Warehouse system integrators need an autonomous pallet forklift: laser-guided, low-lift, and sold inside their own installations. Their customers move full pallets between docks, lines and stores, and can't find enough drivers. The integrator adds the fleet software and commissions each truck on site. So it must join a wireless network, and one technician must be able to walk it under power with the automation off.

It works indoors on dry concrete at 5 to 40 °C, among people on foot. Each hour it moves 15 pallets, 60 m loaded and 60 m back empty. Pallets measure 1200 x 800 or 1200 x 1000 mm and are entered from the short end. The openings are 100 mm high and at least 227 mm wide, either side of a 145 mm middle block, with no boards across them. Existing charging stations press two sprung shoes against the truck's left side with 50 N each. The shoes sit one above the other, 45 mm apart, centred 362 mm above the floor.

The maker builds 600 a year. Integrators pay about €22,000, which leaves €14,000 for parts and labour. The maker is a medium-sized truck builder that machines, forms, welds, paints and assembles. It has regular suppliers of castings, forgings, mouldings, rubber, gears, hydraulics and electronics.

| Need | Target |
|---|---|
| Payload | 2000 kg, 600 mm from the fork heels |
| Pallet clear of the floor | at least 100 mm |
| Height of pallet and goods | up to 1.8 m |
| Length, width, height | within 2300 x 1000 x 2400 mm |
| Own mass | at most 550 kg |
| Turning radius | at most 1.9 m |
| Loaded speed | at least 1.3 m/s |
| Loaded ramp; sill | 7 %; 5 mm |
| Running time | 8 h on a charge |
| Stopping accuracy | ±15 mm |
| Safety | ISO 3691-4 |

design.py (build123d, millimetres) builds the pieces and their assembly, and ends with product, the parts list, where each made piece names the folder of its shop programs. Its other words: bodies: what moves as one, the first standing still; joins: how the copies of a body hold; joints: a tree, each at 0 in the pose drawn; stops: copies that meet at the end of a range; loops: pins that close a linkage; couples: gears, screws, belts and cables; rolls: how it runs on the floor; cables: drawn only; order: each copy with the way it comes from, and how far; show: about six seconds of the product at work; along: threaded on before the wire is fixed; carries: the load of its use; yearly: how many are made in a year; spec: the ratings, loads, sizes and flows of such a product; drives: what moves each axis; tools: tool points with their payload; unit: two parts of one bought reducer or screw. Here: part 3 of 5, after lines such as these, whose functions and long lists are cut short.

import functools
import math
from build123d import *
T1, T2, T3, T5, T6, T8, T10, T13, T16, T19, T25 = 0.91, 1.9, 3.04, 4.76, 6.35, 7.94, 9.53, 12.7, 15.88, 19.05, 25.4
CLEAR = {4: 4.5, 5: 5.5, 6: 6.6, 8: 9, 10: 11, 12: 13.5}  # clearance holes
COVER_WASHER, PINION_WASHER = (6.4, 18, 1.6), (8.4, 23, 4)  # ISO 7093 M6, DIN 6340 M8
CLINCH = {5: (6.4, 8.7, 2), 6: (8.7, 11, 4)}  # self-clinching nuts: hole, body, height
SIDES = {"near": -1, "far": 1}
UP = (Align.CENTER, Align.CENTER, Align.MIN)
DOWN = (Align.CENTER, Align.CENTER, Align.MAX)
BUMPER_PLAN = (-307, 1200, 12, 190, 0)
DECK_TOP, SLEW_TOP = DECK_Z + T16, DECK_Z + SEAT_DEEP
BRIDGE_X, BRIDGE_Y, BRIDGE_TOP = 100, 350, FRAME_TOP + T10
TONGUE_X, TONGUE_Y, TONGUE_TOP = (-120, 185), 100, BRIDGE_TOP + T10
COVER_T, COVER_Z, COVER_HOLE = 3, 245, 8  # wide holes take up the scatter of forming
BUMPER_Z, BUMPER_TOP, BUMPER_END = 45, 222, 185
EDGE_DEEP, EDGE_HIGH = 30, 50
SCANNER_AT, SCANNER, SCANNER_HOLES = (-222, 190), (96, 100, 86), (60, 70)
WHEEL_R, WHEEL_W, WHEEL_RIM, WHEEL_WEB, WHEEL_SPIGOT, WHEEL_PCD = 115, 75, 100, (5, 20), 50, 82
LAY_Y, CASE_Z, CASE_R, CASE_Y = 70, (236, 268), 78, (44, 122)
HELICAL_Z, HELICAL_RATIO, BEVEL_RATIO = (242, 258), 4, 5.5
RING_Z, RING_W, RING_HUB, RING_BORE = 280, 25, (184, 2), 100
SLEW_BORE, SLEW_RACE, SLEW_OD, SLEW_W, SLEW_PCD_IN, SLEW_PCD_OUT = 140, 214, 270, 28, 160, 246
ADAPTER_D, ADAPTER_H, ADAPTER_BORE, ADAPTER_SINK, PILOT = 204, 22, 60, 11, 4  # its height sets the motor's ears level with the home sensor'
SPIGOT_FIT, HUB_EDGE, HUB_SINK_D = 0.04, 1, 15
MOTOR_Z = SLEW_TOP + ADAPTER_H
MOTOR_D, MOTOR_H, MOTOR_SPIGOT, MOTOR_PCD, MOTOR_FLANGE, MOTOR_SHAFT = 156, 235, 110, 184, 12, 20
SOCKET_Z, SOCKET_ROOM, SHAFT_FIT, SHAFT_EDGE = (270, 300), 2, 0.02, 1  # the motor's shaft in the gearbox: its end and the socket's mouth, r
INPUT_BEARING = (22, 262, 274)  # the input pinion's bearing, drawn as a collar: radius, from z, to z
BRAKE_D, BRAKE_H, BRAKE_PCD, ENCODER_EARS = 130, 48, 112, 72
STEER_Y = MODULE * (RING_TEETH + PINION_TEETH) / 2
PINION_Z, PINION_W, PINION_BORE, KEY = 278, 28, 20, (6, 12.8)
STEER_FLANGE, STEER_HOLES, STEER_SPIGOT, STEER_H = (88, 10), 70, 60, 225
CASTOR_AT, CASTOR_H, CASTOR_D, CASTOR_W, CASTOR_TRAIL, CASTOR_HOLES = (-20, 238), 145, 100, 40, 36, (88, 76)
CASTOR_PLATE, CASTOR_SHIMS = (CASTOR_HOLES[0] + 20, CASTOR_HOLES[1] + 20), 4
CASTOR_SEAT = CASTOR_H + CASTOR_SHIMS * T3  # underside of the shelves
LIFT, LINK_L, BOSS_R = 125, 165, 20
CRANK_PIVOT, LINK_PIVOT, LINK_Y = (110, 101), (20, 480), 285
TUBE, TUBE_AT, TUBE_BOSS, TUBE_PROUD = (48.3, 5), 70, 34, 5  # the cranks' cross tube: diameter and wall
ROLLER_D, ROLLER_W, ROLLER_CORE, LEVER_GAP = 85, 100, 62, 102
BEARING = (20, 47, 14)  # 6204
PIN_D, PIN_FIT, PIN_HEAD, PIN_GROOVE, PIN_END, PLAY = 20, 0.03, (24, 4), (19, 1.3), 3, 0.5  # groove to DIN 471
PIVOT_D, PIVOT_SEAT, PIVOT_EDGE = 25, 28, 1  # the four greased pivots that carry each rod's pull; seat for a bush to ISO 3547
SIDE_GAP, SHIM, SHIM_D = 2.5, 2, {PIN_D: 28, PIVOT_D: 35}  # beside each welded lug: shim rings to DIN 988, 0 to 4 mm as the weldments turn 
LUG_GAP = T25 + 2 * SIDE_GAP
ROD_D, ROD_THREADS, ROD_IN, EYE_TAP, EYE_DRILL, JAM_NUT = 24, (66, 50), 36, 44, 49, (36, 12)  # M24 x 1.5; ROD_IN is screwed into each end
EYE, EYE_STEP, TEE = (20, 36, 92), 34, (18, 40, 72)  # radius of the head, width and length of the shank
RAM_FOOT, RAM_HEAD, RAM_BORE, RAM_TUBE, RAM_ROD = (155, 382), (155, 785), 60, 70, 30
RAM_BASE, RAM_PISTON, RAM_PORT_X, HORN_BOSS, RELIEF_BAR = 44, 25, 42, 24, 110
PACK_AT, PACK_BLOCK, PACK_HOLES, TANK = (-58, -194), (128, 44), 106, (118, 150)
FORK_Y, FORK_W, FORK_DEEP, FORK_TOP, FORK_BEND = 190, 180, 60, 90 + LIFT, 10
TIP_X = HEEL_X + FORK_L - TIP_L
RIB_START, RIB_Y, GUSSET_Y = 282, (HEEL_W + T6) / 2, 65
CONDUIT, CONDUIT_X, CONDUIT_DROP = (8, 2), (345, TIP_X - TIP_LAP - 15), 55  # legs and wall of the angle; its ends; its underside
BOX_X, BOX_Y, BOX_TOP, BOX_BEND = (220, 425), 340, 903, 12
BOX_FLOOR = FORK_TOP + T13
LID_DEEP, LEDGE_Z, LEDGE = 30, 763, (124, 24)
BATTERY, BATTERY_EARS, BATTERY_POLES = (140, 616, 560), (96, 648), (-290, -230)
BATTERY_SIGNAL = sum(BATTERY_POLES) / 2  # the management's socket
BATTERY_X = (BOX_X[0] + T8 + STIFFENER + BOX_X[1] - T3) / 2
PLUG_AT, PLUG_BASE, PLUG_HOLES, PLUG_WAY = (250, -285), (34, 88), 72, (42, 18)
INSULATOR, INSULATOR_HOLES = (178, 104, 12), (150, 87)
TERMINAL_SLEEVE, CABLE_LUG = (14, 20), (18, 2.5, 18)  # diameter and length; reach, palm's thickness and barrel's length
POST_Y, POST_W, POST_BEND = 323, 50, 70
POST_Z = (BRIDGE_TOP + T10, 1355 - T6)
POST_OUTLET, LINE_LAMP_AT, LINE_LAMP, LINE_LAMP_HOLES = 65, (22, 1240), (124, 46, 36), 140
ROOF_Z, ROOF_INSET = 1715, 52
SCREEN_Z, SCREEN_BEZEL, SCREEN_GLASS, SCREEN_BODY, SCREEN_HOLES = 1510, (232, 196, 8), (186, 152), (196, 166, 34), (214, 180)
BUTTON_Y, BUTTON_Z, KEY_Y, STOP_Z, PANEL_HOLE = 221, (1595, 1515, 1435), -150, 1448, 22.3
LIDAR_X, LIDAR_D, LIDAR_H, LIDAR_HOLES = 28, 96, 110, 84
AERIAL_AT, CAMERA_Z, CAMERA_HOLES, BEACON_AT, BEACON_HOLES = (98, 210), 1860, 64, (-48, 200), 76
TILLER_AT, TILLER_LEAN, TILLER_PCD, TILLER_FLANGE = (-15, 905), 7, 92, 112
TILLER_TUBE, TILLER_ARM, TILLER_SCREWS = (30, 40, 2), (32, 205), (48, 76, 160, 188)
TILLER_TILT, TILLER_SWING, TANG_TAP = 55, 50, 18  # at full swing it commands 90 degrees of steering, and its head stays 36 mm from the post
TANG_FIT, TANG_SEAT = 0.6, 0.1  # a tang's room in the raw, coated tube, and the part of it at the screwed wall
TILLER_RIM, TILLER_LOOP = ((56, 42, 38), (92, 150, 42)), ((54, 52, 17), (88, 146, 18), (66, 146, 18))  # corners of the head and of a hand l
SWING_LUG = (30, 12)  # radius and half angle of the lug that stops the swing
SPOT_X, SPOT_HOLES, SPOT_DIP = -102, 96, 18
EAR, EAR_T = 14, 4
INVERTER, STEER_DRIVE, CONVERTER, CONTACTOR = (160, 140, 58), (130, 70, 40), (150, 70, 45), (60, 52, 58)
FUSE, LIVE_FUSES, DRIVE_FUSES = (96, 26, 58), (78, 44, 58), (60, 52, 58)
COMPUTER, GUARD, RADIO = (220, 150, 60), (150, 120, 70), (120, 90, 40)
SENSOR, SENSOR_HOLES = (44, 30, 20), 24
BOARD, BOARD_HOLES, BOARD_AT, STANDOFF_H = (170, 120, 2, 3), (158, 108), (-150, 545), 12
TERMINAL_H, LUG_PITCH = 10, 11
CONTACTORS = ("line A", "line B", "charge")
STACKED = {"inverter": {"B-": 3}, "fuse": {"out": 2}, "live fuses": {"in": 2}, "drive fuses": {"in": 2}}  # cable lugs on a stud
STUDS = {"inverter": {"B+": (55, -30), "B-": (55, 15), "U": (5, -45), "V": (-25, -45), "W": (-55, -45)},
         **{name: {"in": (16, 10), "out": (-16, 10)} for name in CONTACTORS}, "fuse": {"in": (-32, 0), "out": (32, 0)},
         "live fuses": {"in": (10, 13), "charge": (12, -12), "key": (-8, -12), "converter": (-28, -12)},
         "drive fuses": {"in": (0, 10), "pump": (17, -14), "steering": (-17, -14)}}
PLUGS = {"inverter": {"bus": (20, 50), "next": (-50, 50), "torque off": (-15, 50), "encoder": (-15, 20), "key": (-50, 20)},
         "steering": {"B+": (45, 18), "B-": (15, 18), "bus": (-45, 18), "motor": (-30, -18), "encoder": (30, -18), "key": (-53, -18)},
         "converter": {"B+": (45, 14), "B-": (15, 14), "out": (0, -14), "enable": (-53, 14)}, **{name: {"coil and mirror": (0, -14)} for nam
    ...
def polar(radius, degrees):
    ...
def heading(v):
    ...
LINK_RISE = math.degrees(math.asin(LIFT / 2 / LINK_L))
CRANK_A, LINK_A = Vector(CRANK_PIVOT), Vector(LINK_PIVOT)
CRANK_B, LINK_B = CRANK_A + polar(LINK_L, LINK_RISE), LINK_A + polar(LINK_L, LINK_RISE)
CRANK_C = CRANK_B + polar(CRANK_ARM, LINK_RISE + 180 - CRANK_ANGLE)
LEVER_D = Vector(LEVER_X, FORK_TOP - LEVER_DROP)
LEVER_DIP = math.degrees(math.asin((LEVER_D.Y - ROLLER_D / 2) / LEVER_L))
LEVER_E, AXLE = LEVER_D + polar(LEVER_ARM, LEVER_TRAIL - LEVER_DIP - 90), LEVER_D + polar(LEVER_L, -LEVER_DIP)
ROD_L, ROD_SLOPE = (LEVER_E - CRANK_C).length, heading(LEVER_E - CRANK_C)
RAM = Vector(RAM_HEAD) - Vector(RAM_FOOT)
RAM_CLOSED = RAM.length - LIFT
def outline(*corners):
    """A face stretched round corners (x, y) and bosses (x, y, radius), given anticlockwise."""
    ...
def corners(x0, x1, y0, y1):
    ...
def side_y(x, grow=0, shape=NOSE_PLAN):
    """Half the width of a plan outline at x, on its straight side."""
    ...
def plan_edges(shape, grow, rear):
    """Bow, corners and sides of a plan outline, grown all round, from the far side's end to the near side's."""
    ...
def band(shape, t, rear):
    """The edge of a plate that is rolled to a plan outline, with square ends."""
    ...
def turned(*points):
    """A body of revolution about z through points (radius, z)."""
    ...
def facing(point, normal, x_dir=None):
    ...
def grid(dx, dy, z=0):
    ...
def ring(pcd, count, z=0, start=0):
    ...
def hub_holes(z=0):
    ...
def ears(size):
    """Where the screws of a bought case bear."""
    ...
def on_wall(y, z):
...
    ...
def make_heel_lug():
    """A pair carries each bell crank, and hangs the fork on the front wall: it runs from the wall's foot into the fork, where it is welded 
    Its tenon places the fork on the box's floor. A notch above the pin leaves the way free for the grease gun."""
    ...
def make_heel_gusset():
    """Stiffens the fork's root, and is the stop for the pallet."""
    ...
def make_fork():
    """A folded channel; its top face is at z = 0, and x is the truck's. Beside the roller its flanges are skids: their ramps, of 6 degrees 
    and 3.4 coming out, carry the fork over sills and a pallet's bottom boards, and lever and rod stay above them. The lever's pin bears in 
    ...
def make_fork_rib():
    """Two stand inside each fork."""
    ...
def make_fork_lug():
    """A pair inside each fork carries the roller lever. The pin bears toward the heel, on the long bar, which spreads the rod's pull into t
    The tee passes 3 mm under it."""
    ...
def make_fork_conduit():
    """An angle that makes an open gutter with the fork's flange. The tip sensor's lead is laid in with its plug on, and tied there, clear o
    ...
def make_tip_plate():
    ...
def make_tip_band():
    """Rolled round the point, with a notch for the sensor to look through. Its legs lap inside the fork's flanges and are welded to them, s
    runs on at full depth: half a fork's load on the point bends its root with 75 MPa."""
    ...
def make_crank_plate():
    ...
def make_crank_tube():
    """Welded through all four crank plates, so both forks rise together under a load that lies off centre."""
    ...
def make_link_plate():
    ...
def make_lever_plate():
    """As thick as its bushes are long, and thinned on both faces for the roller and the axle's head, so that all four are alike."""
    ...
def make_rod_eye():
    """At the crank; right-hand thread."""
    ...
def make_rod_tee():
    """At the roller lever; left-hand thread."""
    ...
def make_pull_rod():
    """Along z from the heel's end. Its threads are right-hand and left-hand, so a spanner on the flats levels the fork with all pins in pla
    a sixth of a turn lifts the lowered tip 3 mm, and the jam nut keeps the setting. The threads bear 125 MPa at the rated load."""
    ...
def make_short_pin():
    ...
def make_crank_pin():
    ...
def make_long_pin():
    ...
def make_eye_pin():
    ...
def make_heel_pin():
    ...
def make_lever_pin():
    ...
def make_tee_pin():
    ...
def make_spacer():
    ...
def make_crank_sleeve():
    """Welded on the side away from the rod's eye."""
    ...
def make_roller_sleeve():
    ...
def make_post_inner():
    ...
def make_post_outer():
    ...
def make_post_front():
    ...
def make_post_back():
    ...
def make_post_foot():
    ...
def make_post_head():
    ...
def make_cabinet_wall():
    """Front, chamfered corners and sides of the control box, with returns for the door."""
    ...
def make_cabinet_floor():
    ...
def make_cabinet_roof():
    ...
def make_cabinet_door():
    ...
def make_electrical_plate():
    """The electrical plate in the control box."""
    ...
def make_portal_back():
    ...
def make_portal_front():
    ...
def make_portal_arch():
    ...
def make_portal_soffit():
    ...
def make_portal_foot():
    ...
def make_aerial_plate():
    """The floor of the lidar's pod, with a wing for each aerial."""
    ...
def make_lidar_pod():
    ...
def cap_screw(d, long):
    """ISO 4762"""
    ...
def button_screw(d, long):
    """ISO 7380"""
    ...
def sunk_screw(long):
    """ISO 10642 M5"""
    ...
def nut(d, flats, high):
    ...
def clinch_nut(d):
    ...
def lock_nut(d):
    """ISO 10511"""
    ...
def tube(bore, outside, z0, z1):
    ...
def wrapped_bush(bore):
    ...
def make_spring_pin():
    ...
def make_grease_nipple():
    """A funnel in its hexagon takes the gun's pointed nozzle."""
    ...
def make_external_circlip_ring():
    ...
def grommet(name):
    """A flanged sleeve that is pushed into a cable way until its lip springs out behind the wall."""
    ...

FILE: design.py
def make_tube_plug():
    """Its head lies on the tube's end, at z = 0; three thin ribs, sold 1 mm over the bore, grip in it."""
    head, bore = TUBE[0] / 2, TUBE[0] / 2 - TUBE[1]
    ribs = [point for z in (-10, -7, -4) for point in ((bore - 1.5, z - 1), (bore, z), (bore, z + 1), (bore - 1.5, z + 1))]
    return turned((0, 0), (bore - 3.5, 0), (bore - 3.5, -12), (bore - 1.5, -12), *ribs, (bore - 1.5, 0), (head, 0), (head, 1), (head - 1, 2), (0, 2))


def make_cable_lug():
    """Right-angled tube lug; its palm lies on z = 0, and its barrel stands along z."""
    reach, thick, barrel = CABLE_LUG
    with BuildPart() as lug:
        with BuildSketch():
            add(outline((0, 0, 6), (0, -reach, 4.5)))
            Circle(CLEAR[5] / 2, mode=Mode.SUBTRACT)
        extrude(amount=thick)
        with Locations((0, -reach, thick)):
            Cylinder(4.5, barrel, align=UP)
    return lug.part


def make_standoff():
    with BuildPart() as standoff:
        with BuildSketch():
            RegularPolygon(3.5, 6, major_radius=False)
        extrude(amount=STANDOFF_H)
        Cylinder(2, 6, align=DOWN)
        with Locations((0, 0, STANDOFF_H)):
            Hole(2, 8)
    return standoff.part


# ---------------------------------------------------------------- bought units of the drive


def slab(long, wide, z0, z1, radius):
    with BuildPart() as part:
        with BuildSketch(Plane.XY.offset(z0)):
            RectangleRounded(long, wide, radius)
        extrude(amount=z1 - z0)
    return part.part


def make_gearbox():
    """Helical stage above the wheel, spiral bevel stage beside it; the flange takes the ring gear."""
    axle = facing((0, 0, WHEEL_R), (0, -1, 0), (1, 0, 0))
    with BuildPart() as case:
        with BuildSketch(Plane.XY.offset(CASE_Z[0])):
            add(outline((0, 0, 70), (0, -LAY_Y, 64)))
        extrude(amount=CASE_Z[1] - CASE_Z[0])
        add(tube(30, RING_HUB[0], CASE_Z[1] - 8, RING_Z))
        add(tube(30, RING_BORE - 0.05, RING_Z, RING_Z + PILOT))
        with BuildSketch(Plane.XZ.offset(CASE_Y[0])):
            add(outline((0, WHEEL_R, CASE_R), (45, CASE_Z[0] + 2), (-45, CASE_Z[0] + 2)))
        extrude(amount=CASE_Y[1] - CASE_Y[0] - 10)
        with Locations(axle):
            add(turned((0, CASE_Y[1] - 10), (CASE_R - 4, CASE_Y[1] - 10), (CASE_R - 6, CASE_Y[1] - 3), (30, CASE_Y[1]), (0, CASE_Y[1])))  # cover
            add(turned((0, 41), (22.55, 41), (22.55, 58), (68, 58), (68, 106), (15.05, 106), (15.05, 118), (0, 118)), mode=Mode.SUBTRACT)
        with Locations((0, -LAY_Y)):
            add(turned((0, 160), (14, 160), (14, 200), (10.05, 200), (10.05, HELICAL_Z[0] - 1), (58, HELICAL_Z[0] - 1), (58, HELICAL_Z[1] + 1), (0, HELICAL_Z[1] + 1)), mode=Mode.SUBTRACT)
        with Locations((0, 0, HELICAL_Z[0] - 1)):
            Cylinder(15.05, 60, align=UP, mode=Mode.SUBTRACT)
        radius, low, high = INPUT_BEARING
        add(tube(20, 2 * radius + 0.1, low - 0.05, high + 0.05), mode=Mode.SUBTRACT)
        with Locations(*hub_holes(RING_Z)):
            Hole(8 / 2, 18)
    return case.part


def parallel_key(z0, z1, way=False):
    """A parallel key to DIN 6885 in a 20 mm shaft, or its way in the hub."""
    return Pos(0, 0, z0) * Box(KEY[1] - 0.3 * (not way), KEY[0] - 0.02 * (not way), z1 - z0, align=(Align.MIN, Align.CENTER, Align.MIN), mode=Mode.PRIVATE)


def make_input_pinion():
    """Runs in its own bearings. The motor's shaft slides into its keyed socket, and ends clear of the floor."""
    pitch, bore, floor, mouth = LAY_Y / (HELICAL_RATIO + 1), MOTOR_SHAFT / 2, SOCKET_Z[0] - SOCKET_ROOM, SOCKET_Z[1]
    with BuildPart() as pinion:
        add(turned((0, HELICAL_Z[0]), (pitch, HELICAL_Z[0]), (pitch, HELICAL_Z[1] + 2), (15, HELICAL_Z[1] + 2), (15, mouth), (bore + SHAFT_EDGE, mouth), (bore, mouth - SHAFT_EDGE), (bore, floor), (0, floor)))
        add(tube(28, 2 * INPUT_BEARING[0], *INPUT_BEARING[1:]))
        add(parallel_key(floor, mouth, True), mode=Mode.SUBTRACT)
    return pinion.part


def make_layshaft():
    """Helical wheel above, bevel pinion below, both drawn at their pitch faces."""
    pitch = LAY_Y * HELICAL_RATIO / (HELICAL_RATIO + 1) - 0.2
    return turned((0, 163), (8.7, 163), (12, 181), (10, 183), (10, HELICAL_Z[0]), (pitch, HELICAL_Z[0]), (pitch, HELICAL_Z[1]), (0, HELICAL_Z[1]))

def make_output_shaft():
    """Crown wheel, shaft and wheel flange; z points toward the wheel's outer face."""
    flange = -WHEEL_WEB[1]
    with BuildPart() as shaft:
        add(turned((0, -117), (15, -117), (15, -102), (66, -102), (66, -82.3), (48, -79), (48, -88), (22.5, -88), (22.5, -40), (55, -40), (55, flange),
                   (WHEEL_SPIGOT / 2 - 0.02, flange), (WHEEL_SPIGOT / 2 - 0.02, flange + 11), (WHEEL_SPIGOT / 2 - 1, flange + 12), (0, flange + 12)))
        with Locations(*ring(WHEEL_PCD, len(WHEEL_BOLTS), flange)):
            Hole(12 / 2, 21)
    return shaft.part


def make_wheel_centre():
    half, (near, far) = WHEEL_W / 2, WHEEL_WEB
    with BuildPart() as centre:
        add(turned((WHEEL_SPIGOT / 2, -far), (80, -far), (88, -half), (WHEEL_RIM, -half), (WHEEL_RIM, half), (88, half), (80, -near), (WHEEL_SPIGOT / 2, -near)))
        with Locations(*ring(WHEEL_PCD, len(WHEEL_BOLTS))):
            Hole(CLEAR[12] / 2)
    return centre.part


def tyre(bore, outside, wide, edge):
    with BuildPart() as part:
        add(tube(bore, outside, -wide / 2, wide / 2))
        fillet(part.edges().filter_by(GeomType.CIRCLE).group_by(SortBy.RADIUS)[-1], edge)
    return part.part


def make_slewing_inner():
    with BuildPart() as race:
        add(tube(SLEW_BORE, SLEW_RACE - 0.1, 0, SLEW_W))
        add(turned((100, 8), (SLEW_RACE / 2, 8), (SLEW_RACE / 2 + 5.9, 14), (SLEW_RACE / 2, 20), (100, 20)))  # the row of balls
        with Locations(*hub_holes()):
            Hole(CLEAR[8] / 2)
    return race.part


def make_slewing_outer():
    r, spigot = SLEW_RACE / 2 + 0.05, (SLEW_OD - SPIGOT_FIT) / 2
    with BuildPart() as race:
        add(turned((r, 0.5), (spigot, 0.5), (spigot, SLEW_W - HUB_EDGE), (spigot - HUB_EDGE, SLEW_W), (r, SLEW_W), (r, 20.05), (r + 5.95, 14), (r, 7.95)))
        with Locations(*ring(SLEW_PCD_OUT, len(DECK_SCREWS))):
            Hole(10 / 2)
    return race.part


def make_motor_stator():
    """Vertical AC motor with a ribbed upper end shield; its terminal block faces the front."""
    r = MOTOR_D / 2
    with BuildPart() as stator:
        add(turned((12.55, -PILOT), (MOTOR_SPIGOT / 2 - 0.02, -PILOT), (MOTOR_SPIGOT / 2 - 0.02, 0), (r, 0), (r, 40), (r - 3, 40), (r - 3, MOTOR_H - 62), (r, MOTOR_H - 62),
                   (r, MOTOR_H - 6), (r - 6, MOTOR_H), (12.55, MOTOR_H), (12.55, MOTOR_H - 16), (62, MOTOR_H - 16), (62, 180), (42.5, 180), (42.5, 50), (62, 50), (62, 14), (12.55, 14)))
        with Locations((0, 0, MOTOR_H - 34)), PolarLocations(r, 18, 10):
            Box(8, 9, 38, mode=Mode.SUBTRACT)  # cooling slots
        with BuildSketch():
            with PolarLocations(MOTOR_PCD / 2 - 6, len(MOTOR_SCREWS), 45):
                SlotCenterToCenter(12, 19)
        extrude(amount=MOTOR_FLANGE)
        with Locations(*moved(MOTOR_SCREWS, -MOTOR_Z)):
            Hole(CLEAR[8] / 2, 20)
        with Locations((-r - 6, 0, MOTOR_H - 40)):
            Box(32, 66, 40)
            with GridLocations(0, 22, 1, 3), Locations((-6, 0, 20)):
                Cylinder(7, TERMINAL_H, align=UP)
        with Locations(*ring(BRAKE_PCD, len(BRAKE_SCREWS), MOTOR_H)):
            Hole(6 / 2, 14)
    return stator.part


def make_motor_rotor():
    low, top, r = SOCKET_Z[0] - MOTOR_Z, MOTOR_H + BRAKE_H + 20, (MOTOR_SHAFT - SHAFT_FIT) / 2
    with BuildPart() as rotor:
        add(turned((0, low), (r - SHAFT_EDGE, low), (r, low + SHAFT_EDGE), (r, -20), (12.5, -20), (12.5, 50), (42, 50), (42, 180), (12.5, 180), (12.5, MOTOR_H + 1),
                   (10, MOTOR_H + 1), (10, MOTOR_H + 25), (5, MOTOR_H + 25), (5, top), (0, top)))
        add([parallel_key(low + 3, low + 28), parallel_key(MOTOR_H + 2, MOTOR_H + 20)])
    return rotor.part


def make_brake():
    r = BRAKE_D / 2
    with BuildPart() as brake:
        add(turned((48, 0), (r, 0), (r, 12), (r - 1, 12), (r - 1, 14), (r, 14), (r, BRAKE_H - 2), (r - 2, BRAKE_H), (14, BRAKE_H), (14, 22), (20, 22), (20, 10.2), (48, 10.2)))
        with Locations(*ring(BRAKE_PCD, len(BRAKE_SCREWS))):
            Hole(CLEAR[6] / 2)
        with Locations(*ring(ENCODER_EARS, 2, BRAKE_H, 90)):
            Hole(4 / 2, 10)
    return brake.part


def make_brake_disc():
    with BuildPart() as disc:
        add(turned((10, 1), (46, 1), (46, 10), (18, 10), (18, 21), (10, 21)))
        add(parallel_key(1, 21, True), mode=Mode.SUBTRACT)
    return disc.part


def make_encoder():
    with BuildPart() as encoder:
        with BuildSketch():
            SlotCenterToCenter(ENCODER_EARS, 14, rotation=90)
        extrude(amount=3)
        Cylinder(29, 30, align=UP)
        Cylinder(5.1, 22, align=UP, mode=Mode.SUBTRACT)
        with Locations(*ring(ENCODER_EARS, 2, 0, 90)):
            Hole(CLEAR[4] / 2)
    return encoder.part


def make_steering_motor():
    """Planetary gearhead, servo motor and encoder in line; the flange's face is at z = 0."""
    with BuildPart() as case:
        add(slab(STEER_FLANGE[0], STEER_FLANGE[0], 0, STEER_FLANGE[1], 8))
        spigot = (STEER_SPIGOT - SPIGOT_FIT) / 2
        add(turned((0, -10), (spigot - 1, -10), (spigot, -9), (spigot, 0), (39, 0), (39, 92), (35, 92), (35, 100), (38, 100), (38, STEER_H - 28), (30, STEER_H - 28), (30, STEER_H), (0, STEER_H)))
        with Locations((0, 0, -12)):
            Cylinder(13.05, 52, align=UP, mode=Mode.SUBTRACT)
        with GridLocations(STEER_HOLES, STEER_HOLES, 2, 2):
            Hole(CLEAR[8] / 2, 12)
        with Locations((42, 0, STEER_H - 50)):
            Box(14, 22, 22)  # power socket
    return case.part


def make_steering_shaft():
    shoulder = PINION_Z + PINION_W - DECK_TOP
    end = shoulder - PINION_W + 1
    with BuildPart() as shaft:
        add(turned((0, end), (PINION_BORE / 2 - 0.01, end), (PINION_BORE / 2 - 0.01, shoulder), (13, shoulder), (13, 39.9), (0, 39.9)))
        add(parallel_key(end + 2, end + 24))
        with Locations((0, 0, end)):
            Hole(8 / 2, 22)
    return shaft.part


def make_castor_plate():
    with BuildPart() as plate:
        add(slab(*CASTOR_PLATE, -6, 0, 8))
        add(turned((0, -6), (34, -6), (36, -14), (8, -14), (8, -24), (12, -24), (12, -27), (0, -27)))
        with GridLocations(*CASTOR_HOLES, 2, 2):
            Hole(CLEAR[8] / 2)
    return plate.part


def make_castor_fork():
    axle = CASTOR_D / 2 - CASTOR_H
    with BuildPart() as fork:
        with BuildSketch(Plane.XZ):
            add(outline((CASTOR_TRAIL, axle, 14), (36, -14.1), (-34, -14.1), (-34, -50)))
        extrude(amount=CASTOR_W / 2 + 7, both=True)
        with Locations((0, 0, -23.9)):
            Box(200, CASTOR_W + 4, 200, align=DOWN, mode=Mode.SUBTRACT)
        Hole(8.1)
        with Locations(Location((CASTOR_TRAIL, 0, axle), (90, 0, 0))):
            Cylinder(6, CASTOR_W + 18)
        with Locations(Location((-22, 0, -40), (90, 0, 0))):
            Cylinder(11, CASTOR_W + 4)  # the rocker's spring
    return fork.part


def make_castor_wheel():
    with BuildPart() as wheel:
        add(tyre(12.1, CASTOR_D, CASTOR_W, 5))
        add(tube(12.1, 30, -CASTOR_W / 2 - 1.8, CASTOR_W / 2 + 1.8))
    return wheel.part


def ram_eye():
    with BuildPart() as eye:
        with BuildSketch(Plane.XZ):
            add(outline((0, 0, 22), (30, -14), (30, 14)))
            Circle(PIN_D / 2, mode=Mode.SUBTRACT)
        extrude(amount=T25 / 2, both=True)
    return eye.part


def make_ram_barrel():
    """Along x from its pin; the port faces the near side. Base and gland stop the piston at both ends of the lift."""
    top, gland, r = RAM_CLOSED - 48, RAM_BASE + RAM_PISTON + LIFT + 0.1, RAM_TUBE / 2
    with BuildPart() as barrel:
        with Locations(Rot(0, 90, 0)):
            add(turned((0, 28), (r - 2, 28), (r, 30), (r, top - 2), (r - 2, top), (RAM_ROD / 2 + 0.05, top), (RAM_ROD / 2 + 0.05, gland), (RAM_BORE / 2, gland), (RAM_BORE / 2, RAM_BASE), (0, RAM_BASE)))
        add(ram_eye())
        with Locations(facing((RAM_PORT_X, 3 - r, 0), (0, -1, 0))):
            Cylinder(11, 15, align=UP)  # port G1/4, with the hose-burst valve
    return barrel.part


def make_ram_rod():
    """Along x from its pin, toward the piston."""
    end = RAM_CLOSED - RAM_BASE - 0.05
    with BuildPart() as rod:
        with Locations(Rot(0, 90, 0)):
            add(turned((0, 29), (RAM_ROD / 2, 29), (RAM_ROD / 2, end - RAM_PISTON), (RAM_BORE / 2 - 0.05, end - RAM_PISTON), (RAM_BORE / 2 - 0.05, end), (0, end)))
        add(ram_eye())
    return rod.part


PACK_PORT = Vector(PACK_BLOCK[0] / 2 + 24, 23, RAM_FOOT[1] + RAM_PORT_X - DECK_TOP)  # level with the cylinder's, so the hose lies in one plane


def make_power_pack():
    """Manifold with lowering valve and pressure port; the motor stands on it and the tank hangs under it."""
    side, high = PACK_BLOCK
    r, deep = TANK[0] / 2, TANK[1]
    with BuildPart() as pack:
        add(slab(side, side, 0, high, 10))
        add(turned((0, high), (56, high), (56, high + 18), (54, high + 18), (54, high + 150), (56, high + 150), (56, high + 180), (48, high + 188), (0, high + 188)))
        add(turned((0, -deep), (r - 12, -deep), (r, 12 - deep), (r, 0), (0, 0)))
        with Locations(facing((side / 2, -24, high / 2), (1, 0, 0))):
            Cylinder(18, 44, align=UP)  # valve coil
        with Locations((side / 2, PACK_PORT.Y, high / 2)):
            Box(20, 20, 20, align=(Align.MIN, Align.CENTER, Align.CENTER))  # banjo
        with Locations((side / 2 + 10, PACK_PORT.Y, high / 2)):
            Cylinder(6, PACK_PORT.Z - high / 2, align=UP)  # stand pipe
        with Locations(facing(PACK_PORT, (-1, 0, 0))):
            Cylinder(9, 23, align=UP)  # elbow, port G1/4
        with Locations(facing((-side / 2, 20, high / 2), (-1, 0, 0))):
            Cylinder(12, 12, align=UP)  # filler and breather
        with Locations((72, 0, high + 120)):
            Box(44, 56, 60)  # starting contactor
            with Locations((22, 0, 0)), Locations(Rot(0, 90, 0)), GridLocations(0, 30, 1, 2):
                Cylinder(7, TERMINAL_H, align=UP)
        with GridLocations(PACK_HOLES, PACK_HOLES, 2, 2):
            Hole(CLEAR[8] / 2)
    return pack.part


def make_roller_core():
    half, seat = ROLLER_W / 2, BEARING[1] / 2 - 0.01  # N7
    return turned((seat, -half), (ROLLER_CORE / 2, -half), (ROLLER_CORE / 2, half), (seat, half), (seat, ROLLER_SEAT), (seat - 3, ROLLER_SEAT), (seat - 3, -ROLLER_SEAT), (seat, -ROLLER_SEAT))


# ---------------------------------------------------------------- bought electrics


def cased(size, name, fins=0):
    """A unit in its case, on a base with an ear at each long side; studs and sockets stand on its face."""
    long, wide, high = size
    with BuildPart() as unit:
        add(slab(long, wide + 2 * EAR, 0, EAR_T, 4))
        add(slab(long, wide, EAR_T, high, 5))
        chamfer(unit.edges().group_by(Axis.Z)[-1], 1.5)
        with Locations(*ears(size)):
            Hole(CLEAR[5] / 2, 10)
        if fins:
            with Locations((0, 0, high)), GridLocations(0, 8, 1, fins):
                Box(long, 4, 16, mode=Mode.SUBTRACT)
        for which, spot in STUDS.get(name, {}).items():
            with Locations((*spot, high)):
                Cylinder(7, TERMINAL_H, align=UP)
                Cylinder(4, TERMINAL_H + LUG_PITCH * STACKED.get(name, {}).get(which, 1), align=UP)
        for spot in PLUGS.get(name, {}).values():
            with Locations((*spot, high)):
                Box(18, 12, TERMINAL_H, align=UP)
    return unit.part


def make_io_board():
    with BuildPart() as board:
        with BuildSketch():
            RectangleRounded(*BOARD[:2], BOARD[3])
            with GridLocations(*BOARD_HOLES, 2, 2):
                Circle(4.3 / 2, mode=Mode.SUBTRACT)
        extrude(amount=BOARD[2])
    return board.part


def make_sensor():
    """Looks along +x; its lead leaves at -x."""
    with BuildPart() as sensor:
        add(slab(SENSOR[0], SENSOR[1], 0, SENSOR[2], 3))
        with Locations(facing((SENSOR[0] / 2, 0, SENSOR[2] - 5), (1, 0, 0))):
            Hole(3, 1)
        with GridLocations(SENSOR_HOLES, 0, 2, 1):
            Hole(CLEAR[4] / 2)
    return sensor.part


def make_speaker():
    with BuildPart() as speaker:
        with Locations((8, 0)):
            add(slab(30, 56, 0, EAR_T, 4))
        with Locations((-4, 0)):
            Box(6, 24, 50, align=UP)
        with Locations(facing((0, 0, 56), (-1, 0, 0))):
            add(turned((0, 0), (24, 0), (36, 18), (36, 34), (32, 34), (12, 22), (0, 26)))
        with Locations((14, -20), (14, 20)):
            Hole(CLEAR[5] / 2, 6)
    return speaker.part


def make_battery():
    long, wide, high = BATTERY
    ear = LEDGE_Z + T13 - BOX_FLOOR
    with BuildPart() as battery:
        add(slab(long, wide, 0, high, 8))
        add(slab(LEDGE[0], BATTERY_EARS[1] + 20, ear, ear + 4, 6))
        with Locations(*grid(*BATTERY_EARS, ear)):
            Hole(CLEAR[8] / 2, 10)
        with Locations(*((0, y, high) for y in (*BATTERY_POLES, BATTERY_SIGNAL))):
            Cylinder(7, TERMINAL_H, align=UP)
        with Locations((0, 0, high)), GridLocations(0, 300, 1, 2):
            Box(16, 110, 26, align=UP)  # handles
            Box(16, 90, 16, align=UP, mode=Mode.SUBTRACT)
    return battery.part


def make_battery_plug():
    with BuildPart() as plug:
        add(slab(*PLUG_BASE, 0, EAR_T, 4))
        add(slab(28, 56, EAR_T, 42, 4))
        add(slab(25, 53, 42, 84, 4))
        with Locations((0, 0, 63)), GridLocations(25, 9, 2, 5):
            Box(3, 3, 34, mode=Mode.SUBTRACT)
        with Locations(*ring(PLUG_HOLES, 2, 0, 90)):
            Hole(CLEAR[5] / 2, 6)
    return plug.part


def make_scanner_base():
    with BuildPart() as base:
        add(slab(*SCANNER[:2], 0, 42, 16))
        with GridLocations(*SCANNER_HOLES, 2, 2):
            Hole(5 / 2, 10)
    return base.part


def make_scanner_hood():
    return turned((0, 42), (34, 42), (43, SCANNER[2] - 10), (45, SCANNER[2] - 10), (45, SCANNER[2] - 2), (43, SCANNER[2]), (0, SCANNER[2]))


def make_safety_edge():
    with BuildPart() as edge:
        extrude(Pos(0, 0, BUMPER_Z) * band((BUMPER_PLAN[0] - EDGE_DEEP, BUMPER_PLAN[1] + EDGE_DEEP, BUMPER_PLAN[2], BUMPER_PLAN[3] + EDGE_DEEP, 0), EDGE_DEEP, BUMPER_END), amount=EDGE_HIGH, dir=(0, 0, 1))
        rims = [e for level in (0, -1) for e in edge.edges().group_by(Axis.Z)[level] if (e @ 0.5).X < BUMPER_END - 1]
        inner = Wire(plan_edges(BUMPER_PLAN, 0, BUMPER_END))
        fillet([e for e in rims if inner.distance_to(((e @ 0.5).X, (e @ 0.5).Y, 0)) > 1], 16)
    return edge.part


def make_screen():
    with BuildPart() as screen:
        add(slab(*SCREEN_BEZEL[:2], 0, SCREEN_BEZEL[2], 8))
        chamfer(screen.edges().group_by(Axis.Z)[-1], 2)
        Box(*SCREEN_BODY, align=DOWN)
        with Locations((0, 0, SCREEN_BEZEL[2])):
            Box(SCREEN_GLASS[0] + 3, SCREEN_GLASS[1] + 3, 2, align=DOWN, mode=Mode.SUBTRACT)
        with GridLocations(*SCREEN_HOLES, 2, 2):
            Hole(4 / 2, 7)
    return screen.part


def make_screen_glass():
    with BuildPart() as glass:
        with Locations((0, 0, SCREEN_BEZEL[2] - 2)):
            Box(*SCREEN_GLASS, 1.5, align=UP)
    return glass.part


LENS_THREAD = 48  # the beacon's lens screws into its base
BARREL = ((0, -14), (11, -14), (11, 0))  # M22 x 1.5, for a 22.3 panel hole


def make_push_button():
    return turned(*BARREL, (14.8, 0), (14.8, 10), (13.5, 12), (11.5, 12), (11.5, 10), (11, 10), (11, 13), (0, 14))


def make_key_switch():
    with BuildPart() as switch:
        add(turned(*BARREL, (14.8, 0), (14.8, 10), (11, 13), (11, 20), (0, 20)))
        with Locations(Location((0, 0, 31), (0, 90, 0))):
            Cylinder(12, 3)  # the key's bow
    return switch.part


def make_stop_button():
    with BuildPart() as button:
        add(turned(*BARREL, (11, 1), (14.8, 1), (14.8, 11), (9, 11), (9, 20), (20, 20), (20, 36), (0, 36)))
        fillet(button.edges().group_by(Axis.Z)[-1], 9)
    return button.part


def make_contact_block():
    """Screws onto a button's barrel behind the panel, which is at z = 0."""
    with BuildPart() as block:
        add(tube(22, 30, -16, 0))
        add(slab(30, 38, -50, -16, 2))
        with Locations((0, 0, -50)), GridLocations(14, 26, 2, 2):
            Hole(3, 3)
    return block.part


def make_beacon_base():
    with BuildPart() as base:
        add(turned((0, 0), (31, 0), (31, 20), (28, 24), (LENS_THREAD / 2, 24), (LENS_THREAD / 2, 14), (0, 14)))
        with BuildSketch():
            SlotCenterToCenter(BEACON_HOLES, 16, rotation=90)
        extrude(amount=EAR_T)
        with Locations(*ring(BEACON_HOLES, 2, 0, 90)):
            Hole(CLEAR[5] / 2)
    return base.part


def make_beacon_lens():
    with BuildPart() as lens:
        add(turned((0, 16), (LENS_THREAD / 2, 16), (LENS_THREAD / 2, 24), (27, 24), (25, 90), (0, 90)))
        fillet(lens.edges().group_by(Axis.Z)[-1], 12)
    return lens.part


def make_aerial():
    with BuildPart() as aerial:
        add(turned(*BARREL, (22, 0), (22, 14), (12, 20), (12, 28), (23, 30), (21, 62), (0, 62)))
        fillet(aerial.edges().group_by(Axis.Z)[-1], 8)
    return aerial.part


def make_lidar():
    r = LIDAR_D / 2
    with BuildPart() as lidar:
        add(slab(LIDAR_HOLES + 16, LIDAR_HOLES + 16, 0, EAR_T, 8))
        add(turned((0, EAR_T), (r, EAR_T), (r, 44), (r - 6, 52), (0, 52)))
        with Locations((0, 0, 26)), PolarLocations(r, 24):
            Box(5, 4, 28, mode=Mode.SUBTRACT)  # cooling ribs
        with Locations(*grid(LIDAR_HOLES, LIDAR_HOLES)):
            Hole(CLEAR[5] / 2, 6)
    return lidar.part


def make_lidar_head():
    return turned((0, 52), (38, 52), (41, LIDAR_H - 14), (43, LIDAR_H - 14), (43, LIDAR_H - 3), (40, LIDAR_H), (0, LIDAR_H))


def make_camera():
    """A depth camera on its own bracket, tipped toward the floor ahead."""
    with BuildPart() as camera:
        add(slab(40, CAMERA_HOLES + 16, 0, EAR_T, 5))
        add(slab(26, 26, EAR_T, 62, 5))
        with Locations(Location((0, 0, 56), (25, 0, 0))):
            add(slab(130, 46, 0, 44, 14))
            with Locations((0, 0, 44)), GridLocations(40, 0, 3, 1):
                Hole(11, 2)
        with Locations((0, -CAMERA_HOLES / 2), (0, CAMERA_HOLES / 2)):
            Hole(CLEAR[5] / 2, 6)
    return camera.part


def make_line_lamp():
    long, wide, high = LINE_LAMP
    with BuildPart() as lamp:
        add(slab(LINE_LAMP_HOLES + 16, 24, 0, EAR_T, 6))
        add(slab(long, wide, 0, high - 10, 12))
        with GridLocations(LINE_LAMP_HOLES, 0, 2, 1):
            Hole(CLEAR[5] / 2)
    return lamp.part


def make_line_lens():
    long, wide, high = LINE_LAMP
    with BuildPart() as lens:
        add(slab(long - 6, wide - 14, high - 10, high, 14))
        fillet(lens.edges().group_by(Axis.Z)[-1], 8)
    return lens.part


SPOT_HEAD = Location((-8, 0, 48), (0, -90 - SPOT_DIP, 0))


def make_spot_lamp():
    with BuildPart() as lamp:
        add(slab(24, SPOT_HOLES + 18, 0, 3, 5))
        with BuildSketch(Plane.XZ.offset(-40)):
            add(outline((-8, 48, 10), (-10, 3), (10, 3)))
        extrude(amount=80)
        with Locations((0, 0, 3)):
            Box(60, 72, 80, align=UP, mode=Mode.SUBTRACT)
        with Locations(SPOT_HEAD):
            add(turned((0, -18), (24, -18), (37, -6), (37, 34), (33, 34), (33, 30), (0, 30)))
        with GridLocations(0, SPOT_HOLES, 1, 2):
            Hole(CLEAR[6] / 2, 4)
        Hole(6, 3.5)
    return lamp.part


def make_spot_lens():
    with BuildPart() as lens:
        add(turned((0, 30), (33, 30), (33, 40), (0, 40)))
        fillet(lens.edges().group_by(Axis.Z)[-1], 7)
    return lens.part


def sector(radius, half_angle, z0, z1):
    """A slice of a disc about z, centred on +x."""
    with BuildPart() as part:
        with BuildSketch(Plane.XZ.rotated((0, 0, -half_angle))):
            Polygon(*corners(0, radius, z0, z1), align=None)
        revolve(axis=Axis.Z, revolution_arc=2 * half_angle)
    return part.part


def make_tiller_base():
    """Holds the steering sensor and its centring spring; the ends of its pocket stop the swing."""
    with BuildPart() as base:
        add(turned((0, -50), (35, -50), (35, 0), (TILLER_FLANGE / 2, 0), (TILLER_FLANGE / 2, 8), (15.05, 8), (15.05, -20), (20, -20), (20, -26), (0, -26)))
        add(sector(SWING_LUG[0] + 0.5, TILLER_SWING + SWING_LUG[1], -26, -20), mode=Mode.SUBTRACT)
        with Locations(*ring(TILLER_PCD, len(TILLER_BASE_SCREWS), 0, 45)):
            Hole(CLEAR[6] / 2, 10)
    return base.part


def make_tiller_turret():
    """Turns in the base; its cheeks carry the knuckle, which an inner spring stands upright."""
    pivot = TILLER_AT[1] - TONGUE_TOP
    with BuildPart() as turret:
        add(turned((0, -25.9), (19.9, -25.9), (19.9, -20.1), (15, -20.1), (15, 8.1), (37, 8.1), (37, 24), (33, 30), (0, 30)))
        add(sector(*SWING_LUG, -25.9, -20.1))
        with BuildSketch(Plane.XZ):
            add(outline((0, pivot, 24), (-18, 28), (18, 28)))
        extrude(amount=28, both=True)
        with Locations((0, 0, 30)):
            Box(100, TILLER_TUBE[1] + 0.4, 100, align=UP, mode=Mode.SUBTRACT)
        with Locations(Location((0, 0, pivot), (90, 0, 0))):
            Cylinder(8, 60)
    return turret.part


def tang(z0, z1):
    """Fills the tiller's tube; the tube's screws go into it and draw it against their wall."""
    deep, wide, wall = TILLER_TUBE
    with BuildPart() as part:
        with Locations((TANG_FIT / 2 - TANG_SEAT, 0, 0)):
            add(slab(deep - 2 * wall - TANG_FIT, wide - 2 * wall - TANG_FIT, z0, z1, wall + 1))
        with Locations(*ARM_HOLES):
            Hole(6 / 2, TANG_TAP)
    return part.part


def make_tiller_knuckle():
    with BuildPart() as knuckle:
        with BuildSketch(Plane.XZ):
            add(outline((0, 0, 22), (TILLER_TUBE[0] / 2, TILLER_ARM[0]), (-TILLER_TUBE[0] / 2, TILLER_ARM[0])))
            Circle(8.05, mode=Mode.SUBTRACT)
        extrude(amount=TILLER_TUBE[1] / 2, both=True)
        add(tang(TILLER_ARM[0], TILLER_SCREWS[1] + 14))
    return knuckle.part


def make_tiller_head():
    """A pod with a hand loop at each side, 135 mm long and 45 wide for a gloved hand."""
    root = TILLER_ARM[1]
    with BuildPart() as head:
        with BuildSketch(Plane.YZ):
            add(outline(*((side * y, root + z, r) for side in (1, -1) for y, z, r in TILLER_RIM[::side])))
            for side in SIDES.values():
                add(outline(*((side * y, root + z, r) for y, z, r in TILLER_LOOP[::side])), mode=Mode.SUBTRACT)
        extrude(amount=15, both=True)
        fillet(head.edges().filter_by(Axis.X, reverse=True), 10)
        for z, deep, wide, r in ((0, 34, 44, 8), (50, 52, 62, 16), (120, 72, 90, 24), (170, 68, 90, 24), (200, 46, 74, 16)):
            with BuildSketch(Plane.XY.offset(root + z)):
                RectangleRounded(deep, wide, r)
        loft()
        add(tang(TILLER_SCREWS[2] - 14, root))
    return head.part


def make_belly_button():
    top = TILLER_ARM[1] + 200
    with BuildPart() as button:
        add(slab(42, 70, top, top + 26, 14))
        fillet(button.edges().group_by(Axis.Z)[-1], 12)
    return button.part


# ---------------------------------------------------------------- assembly

SIGNS = tuple(SIDES.values())
PAIRS = [(s, k) for s in SIGNS for k in (-1, 1)]  # two plates at each side
CLINCHED = (  # size, host, the screws, and the depth of the host's far face under their heads
    (5, "Dock box-1", INSULATOR_SCREWS, INSULATOR[2] + T3), (5, "Battery box-1", LID_SCREWS, T2 + T3),
    (5, "Post outer-1", LINE_LAMP_SCREWS[:2], EAR_T + T3), (5, "Post outer-2", LINE_LAMP_SCREWS[2:], EAR_T + T3),
    (5, "Cabinet wall-1", DOOR_SCREWS, 2 * T2), (6, "Cabinet floor-1", CAB_SCREWS, T6 + T5), (5, "Cabinet roof-1", BEACON_SCREWS, EAR_T + T2), (6, "Cabinet roof-1", PORTAL_SCREWS, T5 + T2),
    (5, "Electrical plate-1", RACK_UNIT_SCREWS, EAR_T + T3), (5, "Electrical plate-1", RACK_SCREWS, T5 + T3),
    (5, "Portal front-1", CAMERA_SCREWS, EAR_T + T3), (5, "Lidar pod-1", LIDAR_SCREWS, EAR_T + T3))
CLINCH_NUTS = {d: [(host, place) for size, host, screws, depth in CLINCHED if size == d for place in moved(screws, -depth, True)] for d in CLINCH}
CLINCH_M5, CLINCH_M6 = ([place for _, place in nuts] for nuts in CLINCH_NUTS.values())
CONTACT_BLOCKS = moved(CONTROLS, -T2)
BARREL_NUTS = moved(AERIALS, -T3, True)
STUD_SCREWS, SLEEVES = moved(STRIPS, T5), moved(STRIPS, -TERMINAL_SLEEVE[1])
DOCK_LUGS = moved(SLEEVES, 0, True)
STUD_NUTS = moved(DOCK_LUGS, CABLE_LUG[1])
BOARD_PLACE = on_wall(*BOARD_AT) * Pos(0, 0, STANDOFF_H)
RAM_ANGLE = heading(RAM)
CASTOR_AXLES = [across(Vector(CASTOR_AT[0] + CASTOR_TRAIL, CASTOR_D / 2), s * CASTOR_AT[1]) for s in SIGNS]
ROLLERS = [across(AXLE, s * FORK_Y) for s in SIGNS]
TUBE_AXIS = CRANK_A + polar(TUBE_AT, LINK_RISE)
ALONG_ROD = [swung(CRANK_C, s * FORK_Y, ROD_SLOPE) for s in SIGNS]
PINION_END = Pos(0, STEER_Y, PINION_Z) * Rot(180, 0, 0)


def copies(shape, places):
    return [place * shape for place in places]


if __name__ == "__main__":
    assembly = Compound(children=[
        make_frame_shell(),  # Frame shell-1
        RATING * make_rating_plate(),  # Rating plate-1
        make_back_wall(),  # Back wall-1
        make_deck(),  # Deck-1
        make_bridge(),  # Bridge-1
        make_tongue(),  # Tongue-1
        *copies(make_crank_lug(), [swung(CRANK_A, s * FORK_Y, 0) for s in SIGNS]),  # Crank lug
        *copies(make_link_lug(), [swung(LINK_A, s * LINK_Y, 0) for s in SIGNS]),  # Link lug
        *copies(make_ram_lug(), [swung(Vector(RAM_FOOT), s * CHEEK_Y, 0) for s in SIGNS]),  # Ram lug
        *copies(make_castor_shelf(), [handed(s, CASTOR_SEAT, T13) for s in SIGNS]),  # Castor shelf
        *copies(make_bumper_tab(), TABS),  # Bumper tab
        DOCK * make_dock_box(),  # Dock box-1
        DOCK * make_dock_visor(),  # Dock visor-1
        DOCK * make_insulator(),  # Insulator-1
        *copies(make_charging_strip(), STRIPS),  # Charging strip
        *copies(button_screw(5, 20), INSULATOR_SCREWS),  # Insulator screw
        *copies(sunk_screw(16), STRIP_SCREWS),  # Strip screw
        *copies(sunk_screw(35), STUD_SCREWS),  # Terminal screw
        *copies(make_terminal_sleeve(), SLEEVES),  # Terminal sleeve
        *copies(make_cable_lug(), DOCK_LUGS),  # Cable lug
        *copies(lock_nut(5), STUD_NUTS),  # Terminal nut
        make_bumper_band(),  # Bumper band-1
        make_bumper_brow(),  # Bumper brow-1
        make_bumper_top(),  # Bumper top-1
        make_bumper_shelf(),  # Bumper shelf-1
        *copies(make_bumper_end(), [Pos(BUMPER_END - T3 / 2, s * side_y(BUMPER_END), BUMPER_Z) * Rot(0, 0, 90 - 90 * s) for s in SIGNS]),  # Bumper end
        make_safety_edge(),  # Safety edge-1
        *copies(button_screw(10, 16), BUMPER_SCREWS),  # Bumper screw
        *copies(make_scanner_base(), SCANNERS),  # Scanner
        *copies(make_scanner_hood(), SCANNERS),  # Scanner hood
        *copies(cap_screw(5, 12), SCANNER_SCREWS),  # Scanner screw
        make_nose_cover(),  # Nose cover-1
        *copies(tube(*COVER_WASHER[:2], 0, COVER_WASHER[2]), COVER_SCREWS + HOOD_SCREWS),  # Cover washer

        *copies(button_screw(6, 12), moved(COVER_SCREWS, COVER_WASHER[2])),  # Cover screw
        GRILLE_AT * make_grille(),  # Grille-1
        *copies(button_screw(4, 12), GRILLE_SCREWS),  # Grille screw
        *copies(lock_nut(4), moved(GRILLE_SCREWS, -T2 - COVER_T, True)),  # Grille nut
        make_hood(),  # Hood-1
        *copies(button_screw(6, 12), moved(HOOD_SCREWS, COVER_WASHER[2])),  # Hood screw
        SPOT * make_spot_lamp(),  # Spot lamp-1
        SPOT * SPOT_HEAD * make_spot_lens(),  # Spot lens-1
        *copies(button_screw(6, 16), SPOT_SCREWS),  # Spot screw

        make_gearbox(),  # Gearbox-1
        make_input_pinion(),  # Input pinion-1
        Pos(0, -LAY_Y) * make_layshaft(),  # Layshaft-1
        WHEEL_AT * make_output_shaft(),  # Output shaft-1
        WHEEL_AT * make_wheel_centre(),  # Wheel centre-1
        WHEEL_AT * tyre(2 * WHEEL_RIM, 2 * WHEEL_R, WHEEL_W, 6),  # Drive tyre-1
        *copies(cap_screw(12, 30), WHEEL_BOLTS),  # Wheel bolt
        Pos(0, 0, RING_Z) * Rot(0, 0, 90) * make_ring_gear(),  # Ring gear-1
        Pos(0, 0, SLEW_TOP - SLEW_W) * make_slewing_inner(),  # Slewing inner-1
        Pos(0, 0, SLEW_TOP - SLEW_W) * make_slewing_outer(),  # Slewing outer-1
        Pos(0, 0, SLEW_TOP) * make_motor_adapter(),  # Motor adapter-1
        *copies(cap_screw(8, 80), HUB_SCREWS),  # Hub screw
        *copies(cap_screw(10, 35), DECK_SCREWS),  # Deck screw
        Pos(0, 0, MOTOR_Z) * make_motor_stator(),  # Traction stator-1
        Pos(0, 0, MOTOR_Z) * make_motor_rotor(),  # Traction rotor-1
        *copies(cap_screw(8, 25), MOTOR_SCREWS),  # Motor screw
        Pos(0, 0, BRAKE_Z) * make_brake(),  # Brake-1
        Pos(0, 0, BRAKE_Z) * make_brake_disc(),  # Brake disc-1
        *copies(cap_screw(6, 60), BRAKE_SCREWS),  # Brake screw
        Pos(0, 0, BRAKE_Z + BRAKE_H) * make_encoder(),  # Encoder-1
        *copies(cap_screw(4, 10), ENCODER_SCREWS),  # Encoder screw
        STEER_AT * make_steering_motor(),  # Steering gearmotor-1
        STEER_AT * Rot(0, 0, 90) * make_steering_shaft(),  # Steering shaft-1
        *copies(cap_screw(8, 20), STEER_SCREWS),  # Steering screw
        Pos(0, STEER_Y, PINION_Z) * Rot(0, 0, 90) * make_pinion(),  # Pinion-1
        PINION_END * tube(*PINION_WASHER[:2], 0, PINION_WASHER[2]),  # Pinion washer-1
        PINION_END * Pos(0, 0, PINION_WASHER[2]) * cap_screw(8, 20),  # Pinion screw-1
        *copies(make_castor_plate(), CASTORS),  # Castor plate
        *copies(make_castor_fork(), CASTORS),  # Castor fork
        *copies(make_castor_wheel(), CASTOR_AXLES),  # Castor wheel
        *copies(make_castor_shim(), CASTOR_PACKS),  # Castor shim
        *copies(cap_screw(8, 30), CASTOR_SCREWS),  # Castor screw

        make_front_wall(),  # Front wall-1
        *copies(make_wall_rib(), [Pos(0, s * CHEEK_Y) for s in SIGNS]),  # Wall rib
        make_wall_rail(),  # Wall rail-1
        make_battery_box(),  # Battery box-1
        BATTERY_LABEL * make_battery_plate(),  # Battery plate-1
        make_box_floor(),  # Box floor-1
        *copies(make_battery_ledge(), [Pos(BATTERY_X, s * (BOX_Y - T3), LEDGE_Z) * Rot(0, 0, 90 - 90 * s) for s in SIGNS]),  # Battery ledge
        *copies(make_ram_horn(), [swung(Vector(RAM_HEAD), s * CHEEK_Y, 0) for s in SIGNS]),  # Ram horn
        *copies(make_link_horn(), [swung(LINK_B, s * LINK_Y, 0) for s in SIGNS]),  # Link horn
        *copies(make_heel_lug(), [swung(CRANK_B, s * FORK_Y + k * HEEL_LUG_Y, 0) for s, k in PAIRS]),  # Heel lug
        *copies(make_heel_gusset(), [Pos(BOX_X[1], s * FORK_Y + k * GUSSET_Y, FORK_TOP) for s, k in PAIRS]),  # Heel gusset
        *copies(make_fork(), [Pos(0, s * FORK_Y, FORK_TOP) for s in SIGNS]),  # Fork
        *copies(make_fork_rib(), [Pos(0, s * FORK_Y + k * RIB_Y, FORK_TOP - T6) for s, k in PAIRS]),  # Fork rib
        *copies(make_fork_lug(), [swung(LEVER_D, s * FORK_Y + k * FORK_LUG_Y, 0) for s, k in PAIRS]),  # Fork lug
        *copies(make_fork_conduit(), [Pos(CONDUIT_X[0], s * (CONDUIT_Y + CONDUIT[0]), CONDUIT_Z) * Rot(45 + 45 * s, 0, 0) for s in SIGNS]),  # Fork conduit
        *copies(make_tip_plate(), [Pos(TIP_X, s * FORK_Y, FORK_TOP) for s in SIGNS]),  # Tip plate
        *copies(make_tip_band(), [Pos(TIP_X, s * FORK_Y, FORK_TOP - T6) for s in SIGNS]),  # Tip band
        BATTERY_AT * make_battery(),  # Battery-1
        *copies(cap_screw(8, 16), BATTERY_SCREWS),  # Battery screw
        make_battery_lid(),  # Battery lid-1
        *copies(button_screw(5, 8), LID_SCREWS),  # Lid screw
        PLUG * make_battery_plug(),  # Battery plug-1
        *copies(cap_screw(5, 12), PLUG_SCREWS),  # Plug screw

        *copies(make_crank_plate(), [swung(CRANK_A, s * FORK_Y + k * CRANK_Y, LINK_RISE) for s, k in PAIRS]),  # Crank plate
        across(TUBE_AXIS, 0) * make_crank_tube(),  # Crank tube-1
        *copies(make_tube_plug(), [across(TUBE_AXIS, s * TUBE_L / 2, s) for s in SIGNS]),  # Tube plug
        *copies(make_link_plate(), [swung(LINK_A, s * LINK_Y + k * CHEEK_Y, LINK_RISE) for s, k in PAIRS]),  # Link plate
        *copies(make_lever_plate(), [swung(LEVER_D, s * FORK_Y + k * LEVER_Y, -LEVER_DIP) for s, k in PAIRS]),  # Lever plate
        *copies(make_rod_eye(), ALONG_ROD),  # Rod eye
        *copies(make_pull_rod(), within(ALONG_ROD, [Pos(EYE[2] - ROD_IN, 0) * Rot(0, 90, 0)])),  # Pull rod
        *copies(nut(ROD_D, *JAM_NUT), within(ALONG_ROD, [Pos(EYE[2], 0) * Rot(0, 90, 0)])),  # Jam nut
        *copies(make_rod_tee(), within(ALONG_ROD, [Pos(ROD_L, 0) * Rot(0, 0, 180)])),  # Rod tee
        *copies(make_short_pin(), SHORT_PINS.values()),  # Short pin
        *copies(make_crank_pin(), CRANK_PINS.values()),  # Crank pin
        *copies(make_long_pin(), LONG_PINS.values()),  # Long pin
        *copies(make_external_circlip_ring(), CIRCLIPS.values()),  # Circlip
        *copies(tube(PIN_D, SHIM_D[PIN_D], 0, SHIM), SHIMS.values()),  # Shim ring
        *copies(wrapped_bush(PIN_D), BUSHES.values()),  # Bush
        *copies(make_eye_pin(), PIVOT_PINS["eye"]),  # Eye pin
        *copies(make_heel_pin(), PIVOT_PINS["heel"]),  # Heel pin
        *copies(make_lever_pin(), PIVOT_PINS["lever"]),  # Lever pin
        *copies(make_tee_pin(), PIVOT_PINS["tee"]),  # Tee pin
        *copies(make_spring_pin(), SPRING_PINS.values()),  # Spring pin
        *copies(make_grease_nipple(), NIPPLES.values()),  # Grease nipple
        *copies(tube(PIVOT_D, SHIM_D[PIVOT_D], 0, SHIM), PIVOT_SHIMS.values()),  # Pivot shim
        *copies(wrapped_bush(PIVOT_D), PIVOT_BUSHES.values()),  # Pivot bush
        *copies(make_spacer(), SPACERS),  # Spacer
        *copies(make_crank_sleeve(), [across(CRANK_B, s * FORK_Y - LUG_GAP / 2) for s in SIGNS]),  # Crank sleeve
        *copies(make_roller_sleeve(), moved(ROLLERS, -ROLLER_SEAT)),  # Roller sleeve
        *copies(make_roller_core(), ROLLERS),  # Roller core
        *copies(tyre(ROLLER_CORE, ROLLER_D, ROLLER_W, 4), ROLLERS),  # Roller tyre
        *copies(tube(BEARING[0], 28.6, 0, BEARING[2]), ROLLER_BEARINGS),  # Bearing inner
        *copies(tube(28.7, BEARING[1], 0, BEARING[2]), ROLLER_BEARINGS),  # Bearing outer
        swung(Vector(RAM_FOOT), 0, RAM_ANGLE) * make_ram_barrel(),  # Cylinder barrel-1
        swung(Vector(RAM_HEAD), 0, RAM_ANGLE + 180) * make_ram_rod(),  # Cylinder rod-1
        PACK * make_power_pack(),  # Power pack-1
        *copies(cap_screw(8, 60), PACK_SCREWS),  # Pump screw

        WALL_UNITS["inverter"][1] * cased(INVERTER, "inverter"),  # Traction inverter-1
        WALL_UNITS["steering"][1] * cased(STEER_DRIVE, "steering"),  # Steering drive-1
        WALL_UNITS["converter"][1] * cased(CONVERTER, "converter"),  # Converter-1
        *copies(cased(CONTACTOR, "charge"), [WALL_UNITS[name][1] for name in CONTACTORS]),  # Contactor
        WALL_UNITS["fuse"][1] * cased(FUSE, "fuse"),  # Main fuse-1
        WALL_UNITS["live fuses"][1] * cased(LIVE_FUSES, "live fuses"),  # Battery rail fuses-1
        WALL_UNITS["drive fuses"][1] * cased(DRIVE_FUSES, "drive fuses"),  # Drive rail fuses-1
        *copies(cap_screw(5, 12), WALL_SCREWS),  # Wall screw
        *copies(make_standoff(), STANDOFFS),  # Standoff
        BOARD_PLACE * make_io_board(),  # IO board-1
        *copies(cap_screw(4, 8), moved(STANDOFFS, STANDOFF_H + BOARD[2])),  # Board screw
        *copies(make_sensor(), SENSORS.values()),  # Sensor
        *copies(cap_screw(4, 25), sum(SENSOR_SCREWS.values(), [])),  # Sensor screw
        SPEAKER * make_speaker(),  # Speaker-1
        *copies(cap_screw(5, 12), SPEAKER_SCREWS),  # Speaker screw

        *copies(make_post_foot(), [handed(s, BRIDGE_TOP, T10) for s in SIGNS]),  # Post foot
        *copies(make_post_inner(), [Pos(0, s * (POST_Y - (POST_W - T3) / 2)) for s in SIGNS]),  # Post inner
        *copies(make_post_outer(), [Pos(0, s * (POST_Y + (POST_W - T3) / 2)) for s in SIGNS]),  # Post outer
        *copies(make_post_front(), [Pos(0, s * POST_Y) for s in SIGNS]),  # Post front
        *copies(make_post_back(), [Pos(0, s * POST_Y) for s in SIGNS]),  # Post back
        *copies(make_post_head(), [handed(s, POST_Z[1], T6) for s in SIGNS]),  # Post head
        *copies(cap_screw(8, 20), POST_SCREWS),  # Post screw
        *copies(make_line_lamp(), LINE_LAMPS),  # Line lamp
        *copies(make_line_lens(), LINE_LAMPS),  # Line lens
        *copies(button_screw(5, 10), LINE_LAMP_SCREWS),  # Lamp screw
        make_cabinet_floor(),  # Cabinet floor-1
        make_cabinet_wall(),  # Cabinet wall-1
        make_cabinet_roof(),  # Cabinet roof-1
        make_cabinet_door(),  # Cabinet door-1
        *copies(cap_screw(6, 16), CAB_SCREWS),  # Cabinet screw
        *copies(button_screw(5, 8), DOOR_SCREWS),  # Door screw
        *copies(clinch_nut(5), CLINCH_M5),  # Clinch nut M5
        *copies(clinch_nut(6), CLINCH_M6),  # Clinch nut M6
        SCREEN * make_screen(),  # Touch screen-1
        SCREEN * make_screen_glass(),  # Screen glass-1
        *copies(cap_screw(4, 8), SCREEN_SCREWS),  # Screen screw
        *copies(make_push_button(), BUTTONS),  # Push button
        KEY_SWITCH * make_key_switch(),  # Key switch-1
        *copies(make_stop_button(), STOPS),  # Stop button
        *copies(tube(PANEL_HOLE, 60, 0, 1), STOPS),  # Stop collar
        *copies(make_contact_block(), CONTACT_BLOCKS),  # Contact block
        make_electrical_plate(),  # Electrical plate-1
        *copies(cap_screw(5, 12), RACK_SCREWS),  # Plate screw
        RACK_UNITS["computer"][1] * cased(COMPUTER, "computer", 7),  # Computer-1
        RACK_UNITS["guard"][1] * cased(GUARD, "guard"),  # Safety controller-1
        RACK_UNITS["radio"][1] * cased(RADIO, "radio"),  # Radio-1
        *copies(cap_screw(5, 10), RACK_UNIT_SCREWS),  # Unit screw
        BEACON * make_beacon_base(),  # Beacon-1
        BEACON * make_beacon_lens(),  # Beacon lens-1
        *copies(cap_screw(5, 10), BEACON_SCREWS),  # Beacon screw
        *copies(nut(22, 27, 5), BARREL_NUTS),  # Barrel nut
        *copies(make_portal_foot(), [handed(s, ROOF_Z, T5) for s in SIGNS]),  # Portal foot
        make_portal_front(),  # Portal front-1
        make_portal_back(),  # Portal back-1
        make_portal_arch(),  # Portal arch-1
        make_portal_soffit(),  # Portal soffit-1
        make_aerial_plate(),  # Aerial plate-1
        make_lidar_pod(),  # Lidar pod-1
        *copies(button_screw(6, 12), PORTAL_SCREWS),  # Portal screw
        LIDAR * make_lidar(),  # Lidar-1
        LIDAR * make_lidar_head(),  # Lidar head-1
        *copies(cap_screw(5, 10), LIDAR_SCREWS),  # Lidar screw
        CAMERA * make_camera(),  # Camera-1
        *copies(cap_screw(5, 10), CAMERA_SCREWS),  # Camera screw
        *copies(make_aerial(), AERIALS),  # Aerial
        *copies(grommet("Deck grommet"), GROMMETS["Deck grommet"][-1]),  # Deck grommet
        *copies(grommet("Bridge grommet"), GROMMETS["Bridge grommet"][-1]),  # Bridge grommet
        *copies(grommet("Plate grommet"), GROMMETS["Plate grommet"][-1]),  # Plate grommet
        *copies(grommet("Roof grommet"), GROMMETS["Roof grommet"][-1]),  # Roof grommet
        *copies(grommet("Aerial grommet"), GROMMETS["Aerial grommet"][-1]),  # Aerial grommet
        *copies(grommet("Skirt grommet"), GROMMETS["Skirt grommet"][-1]),  # Skirt grommet
        *copies(grommet("Dock grommet"), GROMMETS["Dock grommet"][-1]),  # Dock grommet
        *copies(grommet("Post grommet"), GROMMETS["Post grommet"][-1]),  # Post grommet
        *copies(grommet("Floor grommet"), GROMMETS["Floor grommet"][-1]),  # Floor grommet

        TILLER_BASE * make_tiller_base(),  # Tiller base-1
        TILLER_BASE * make_tiller_turret(),  # Tiller turret-1
        TILLER * make_tiller_knuckle(),  # Tiller knuckle-1
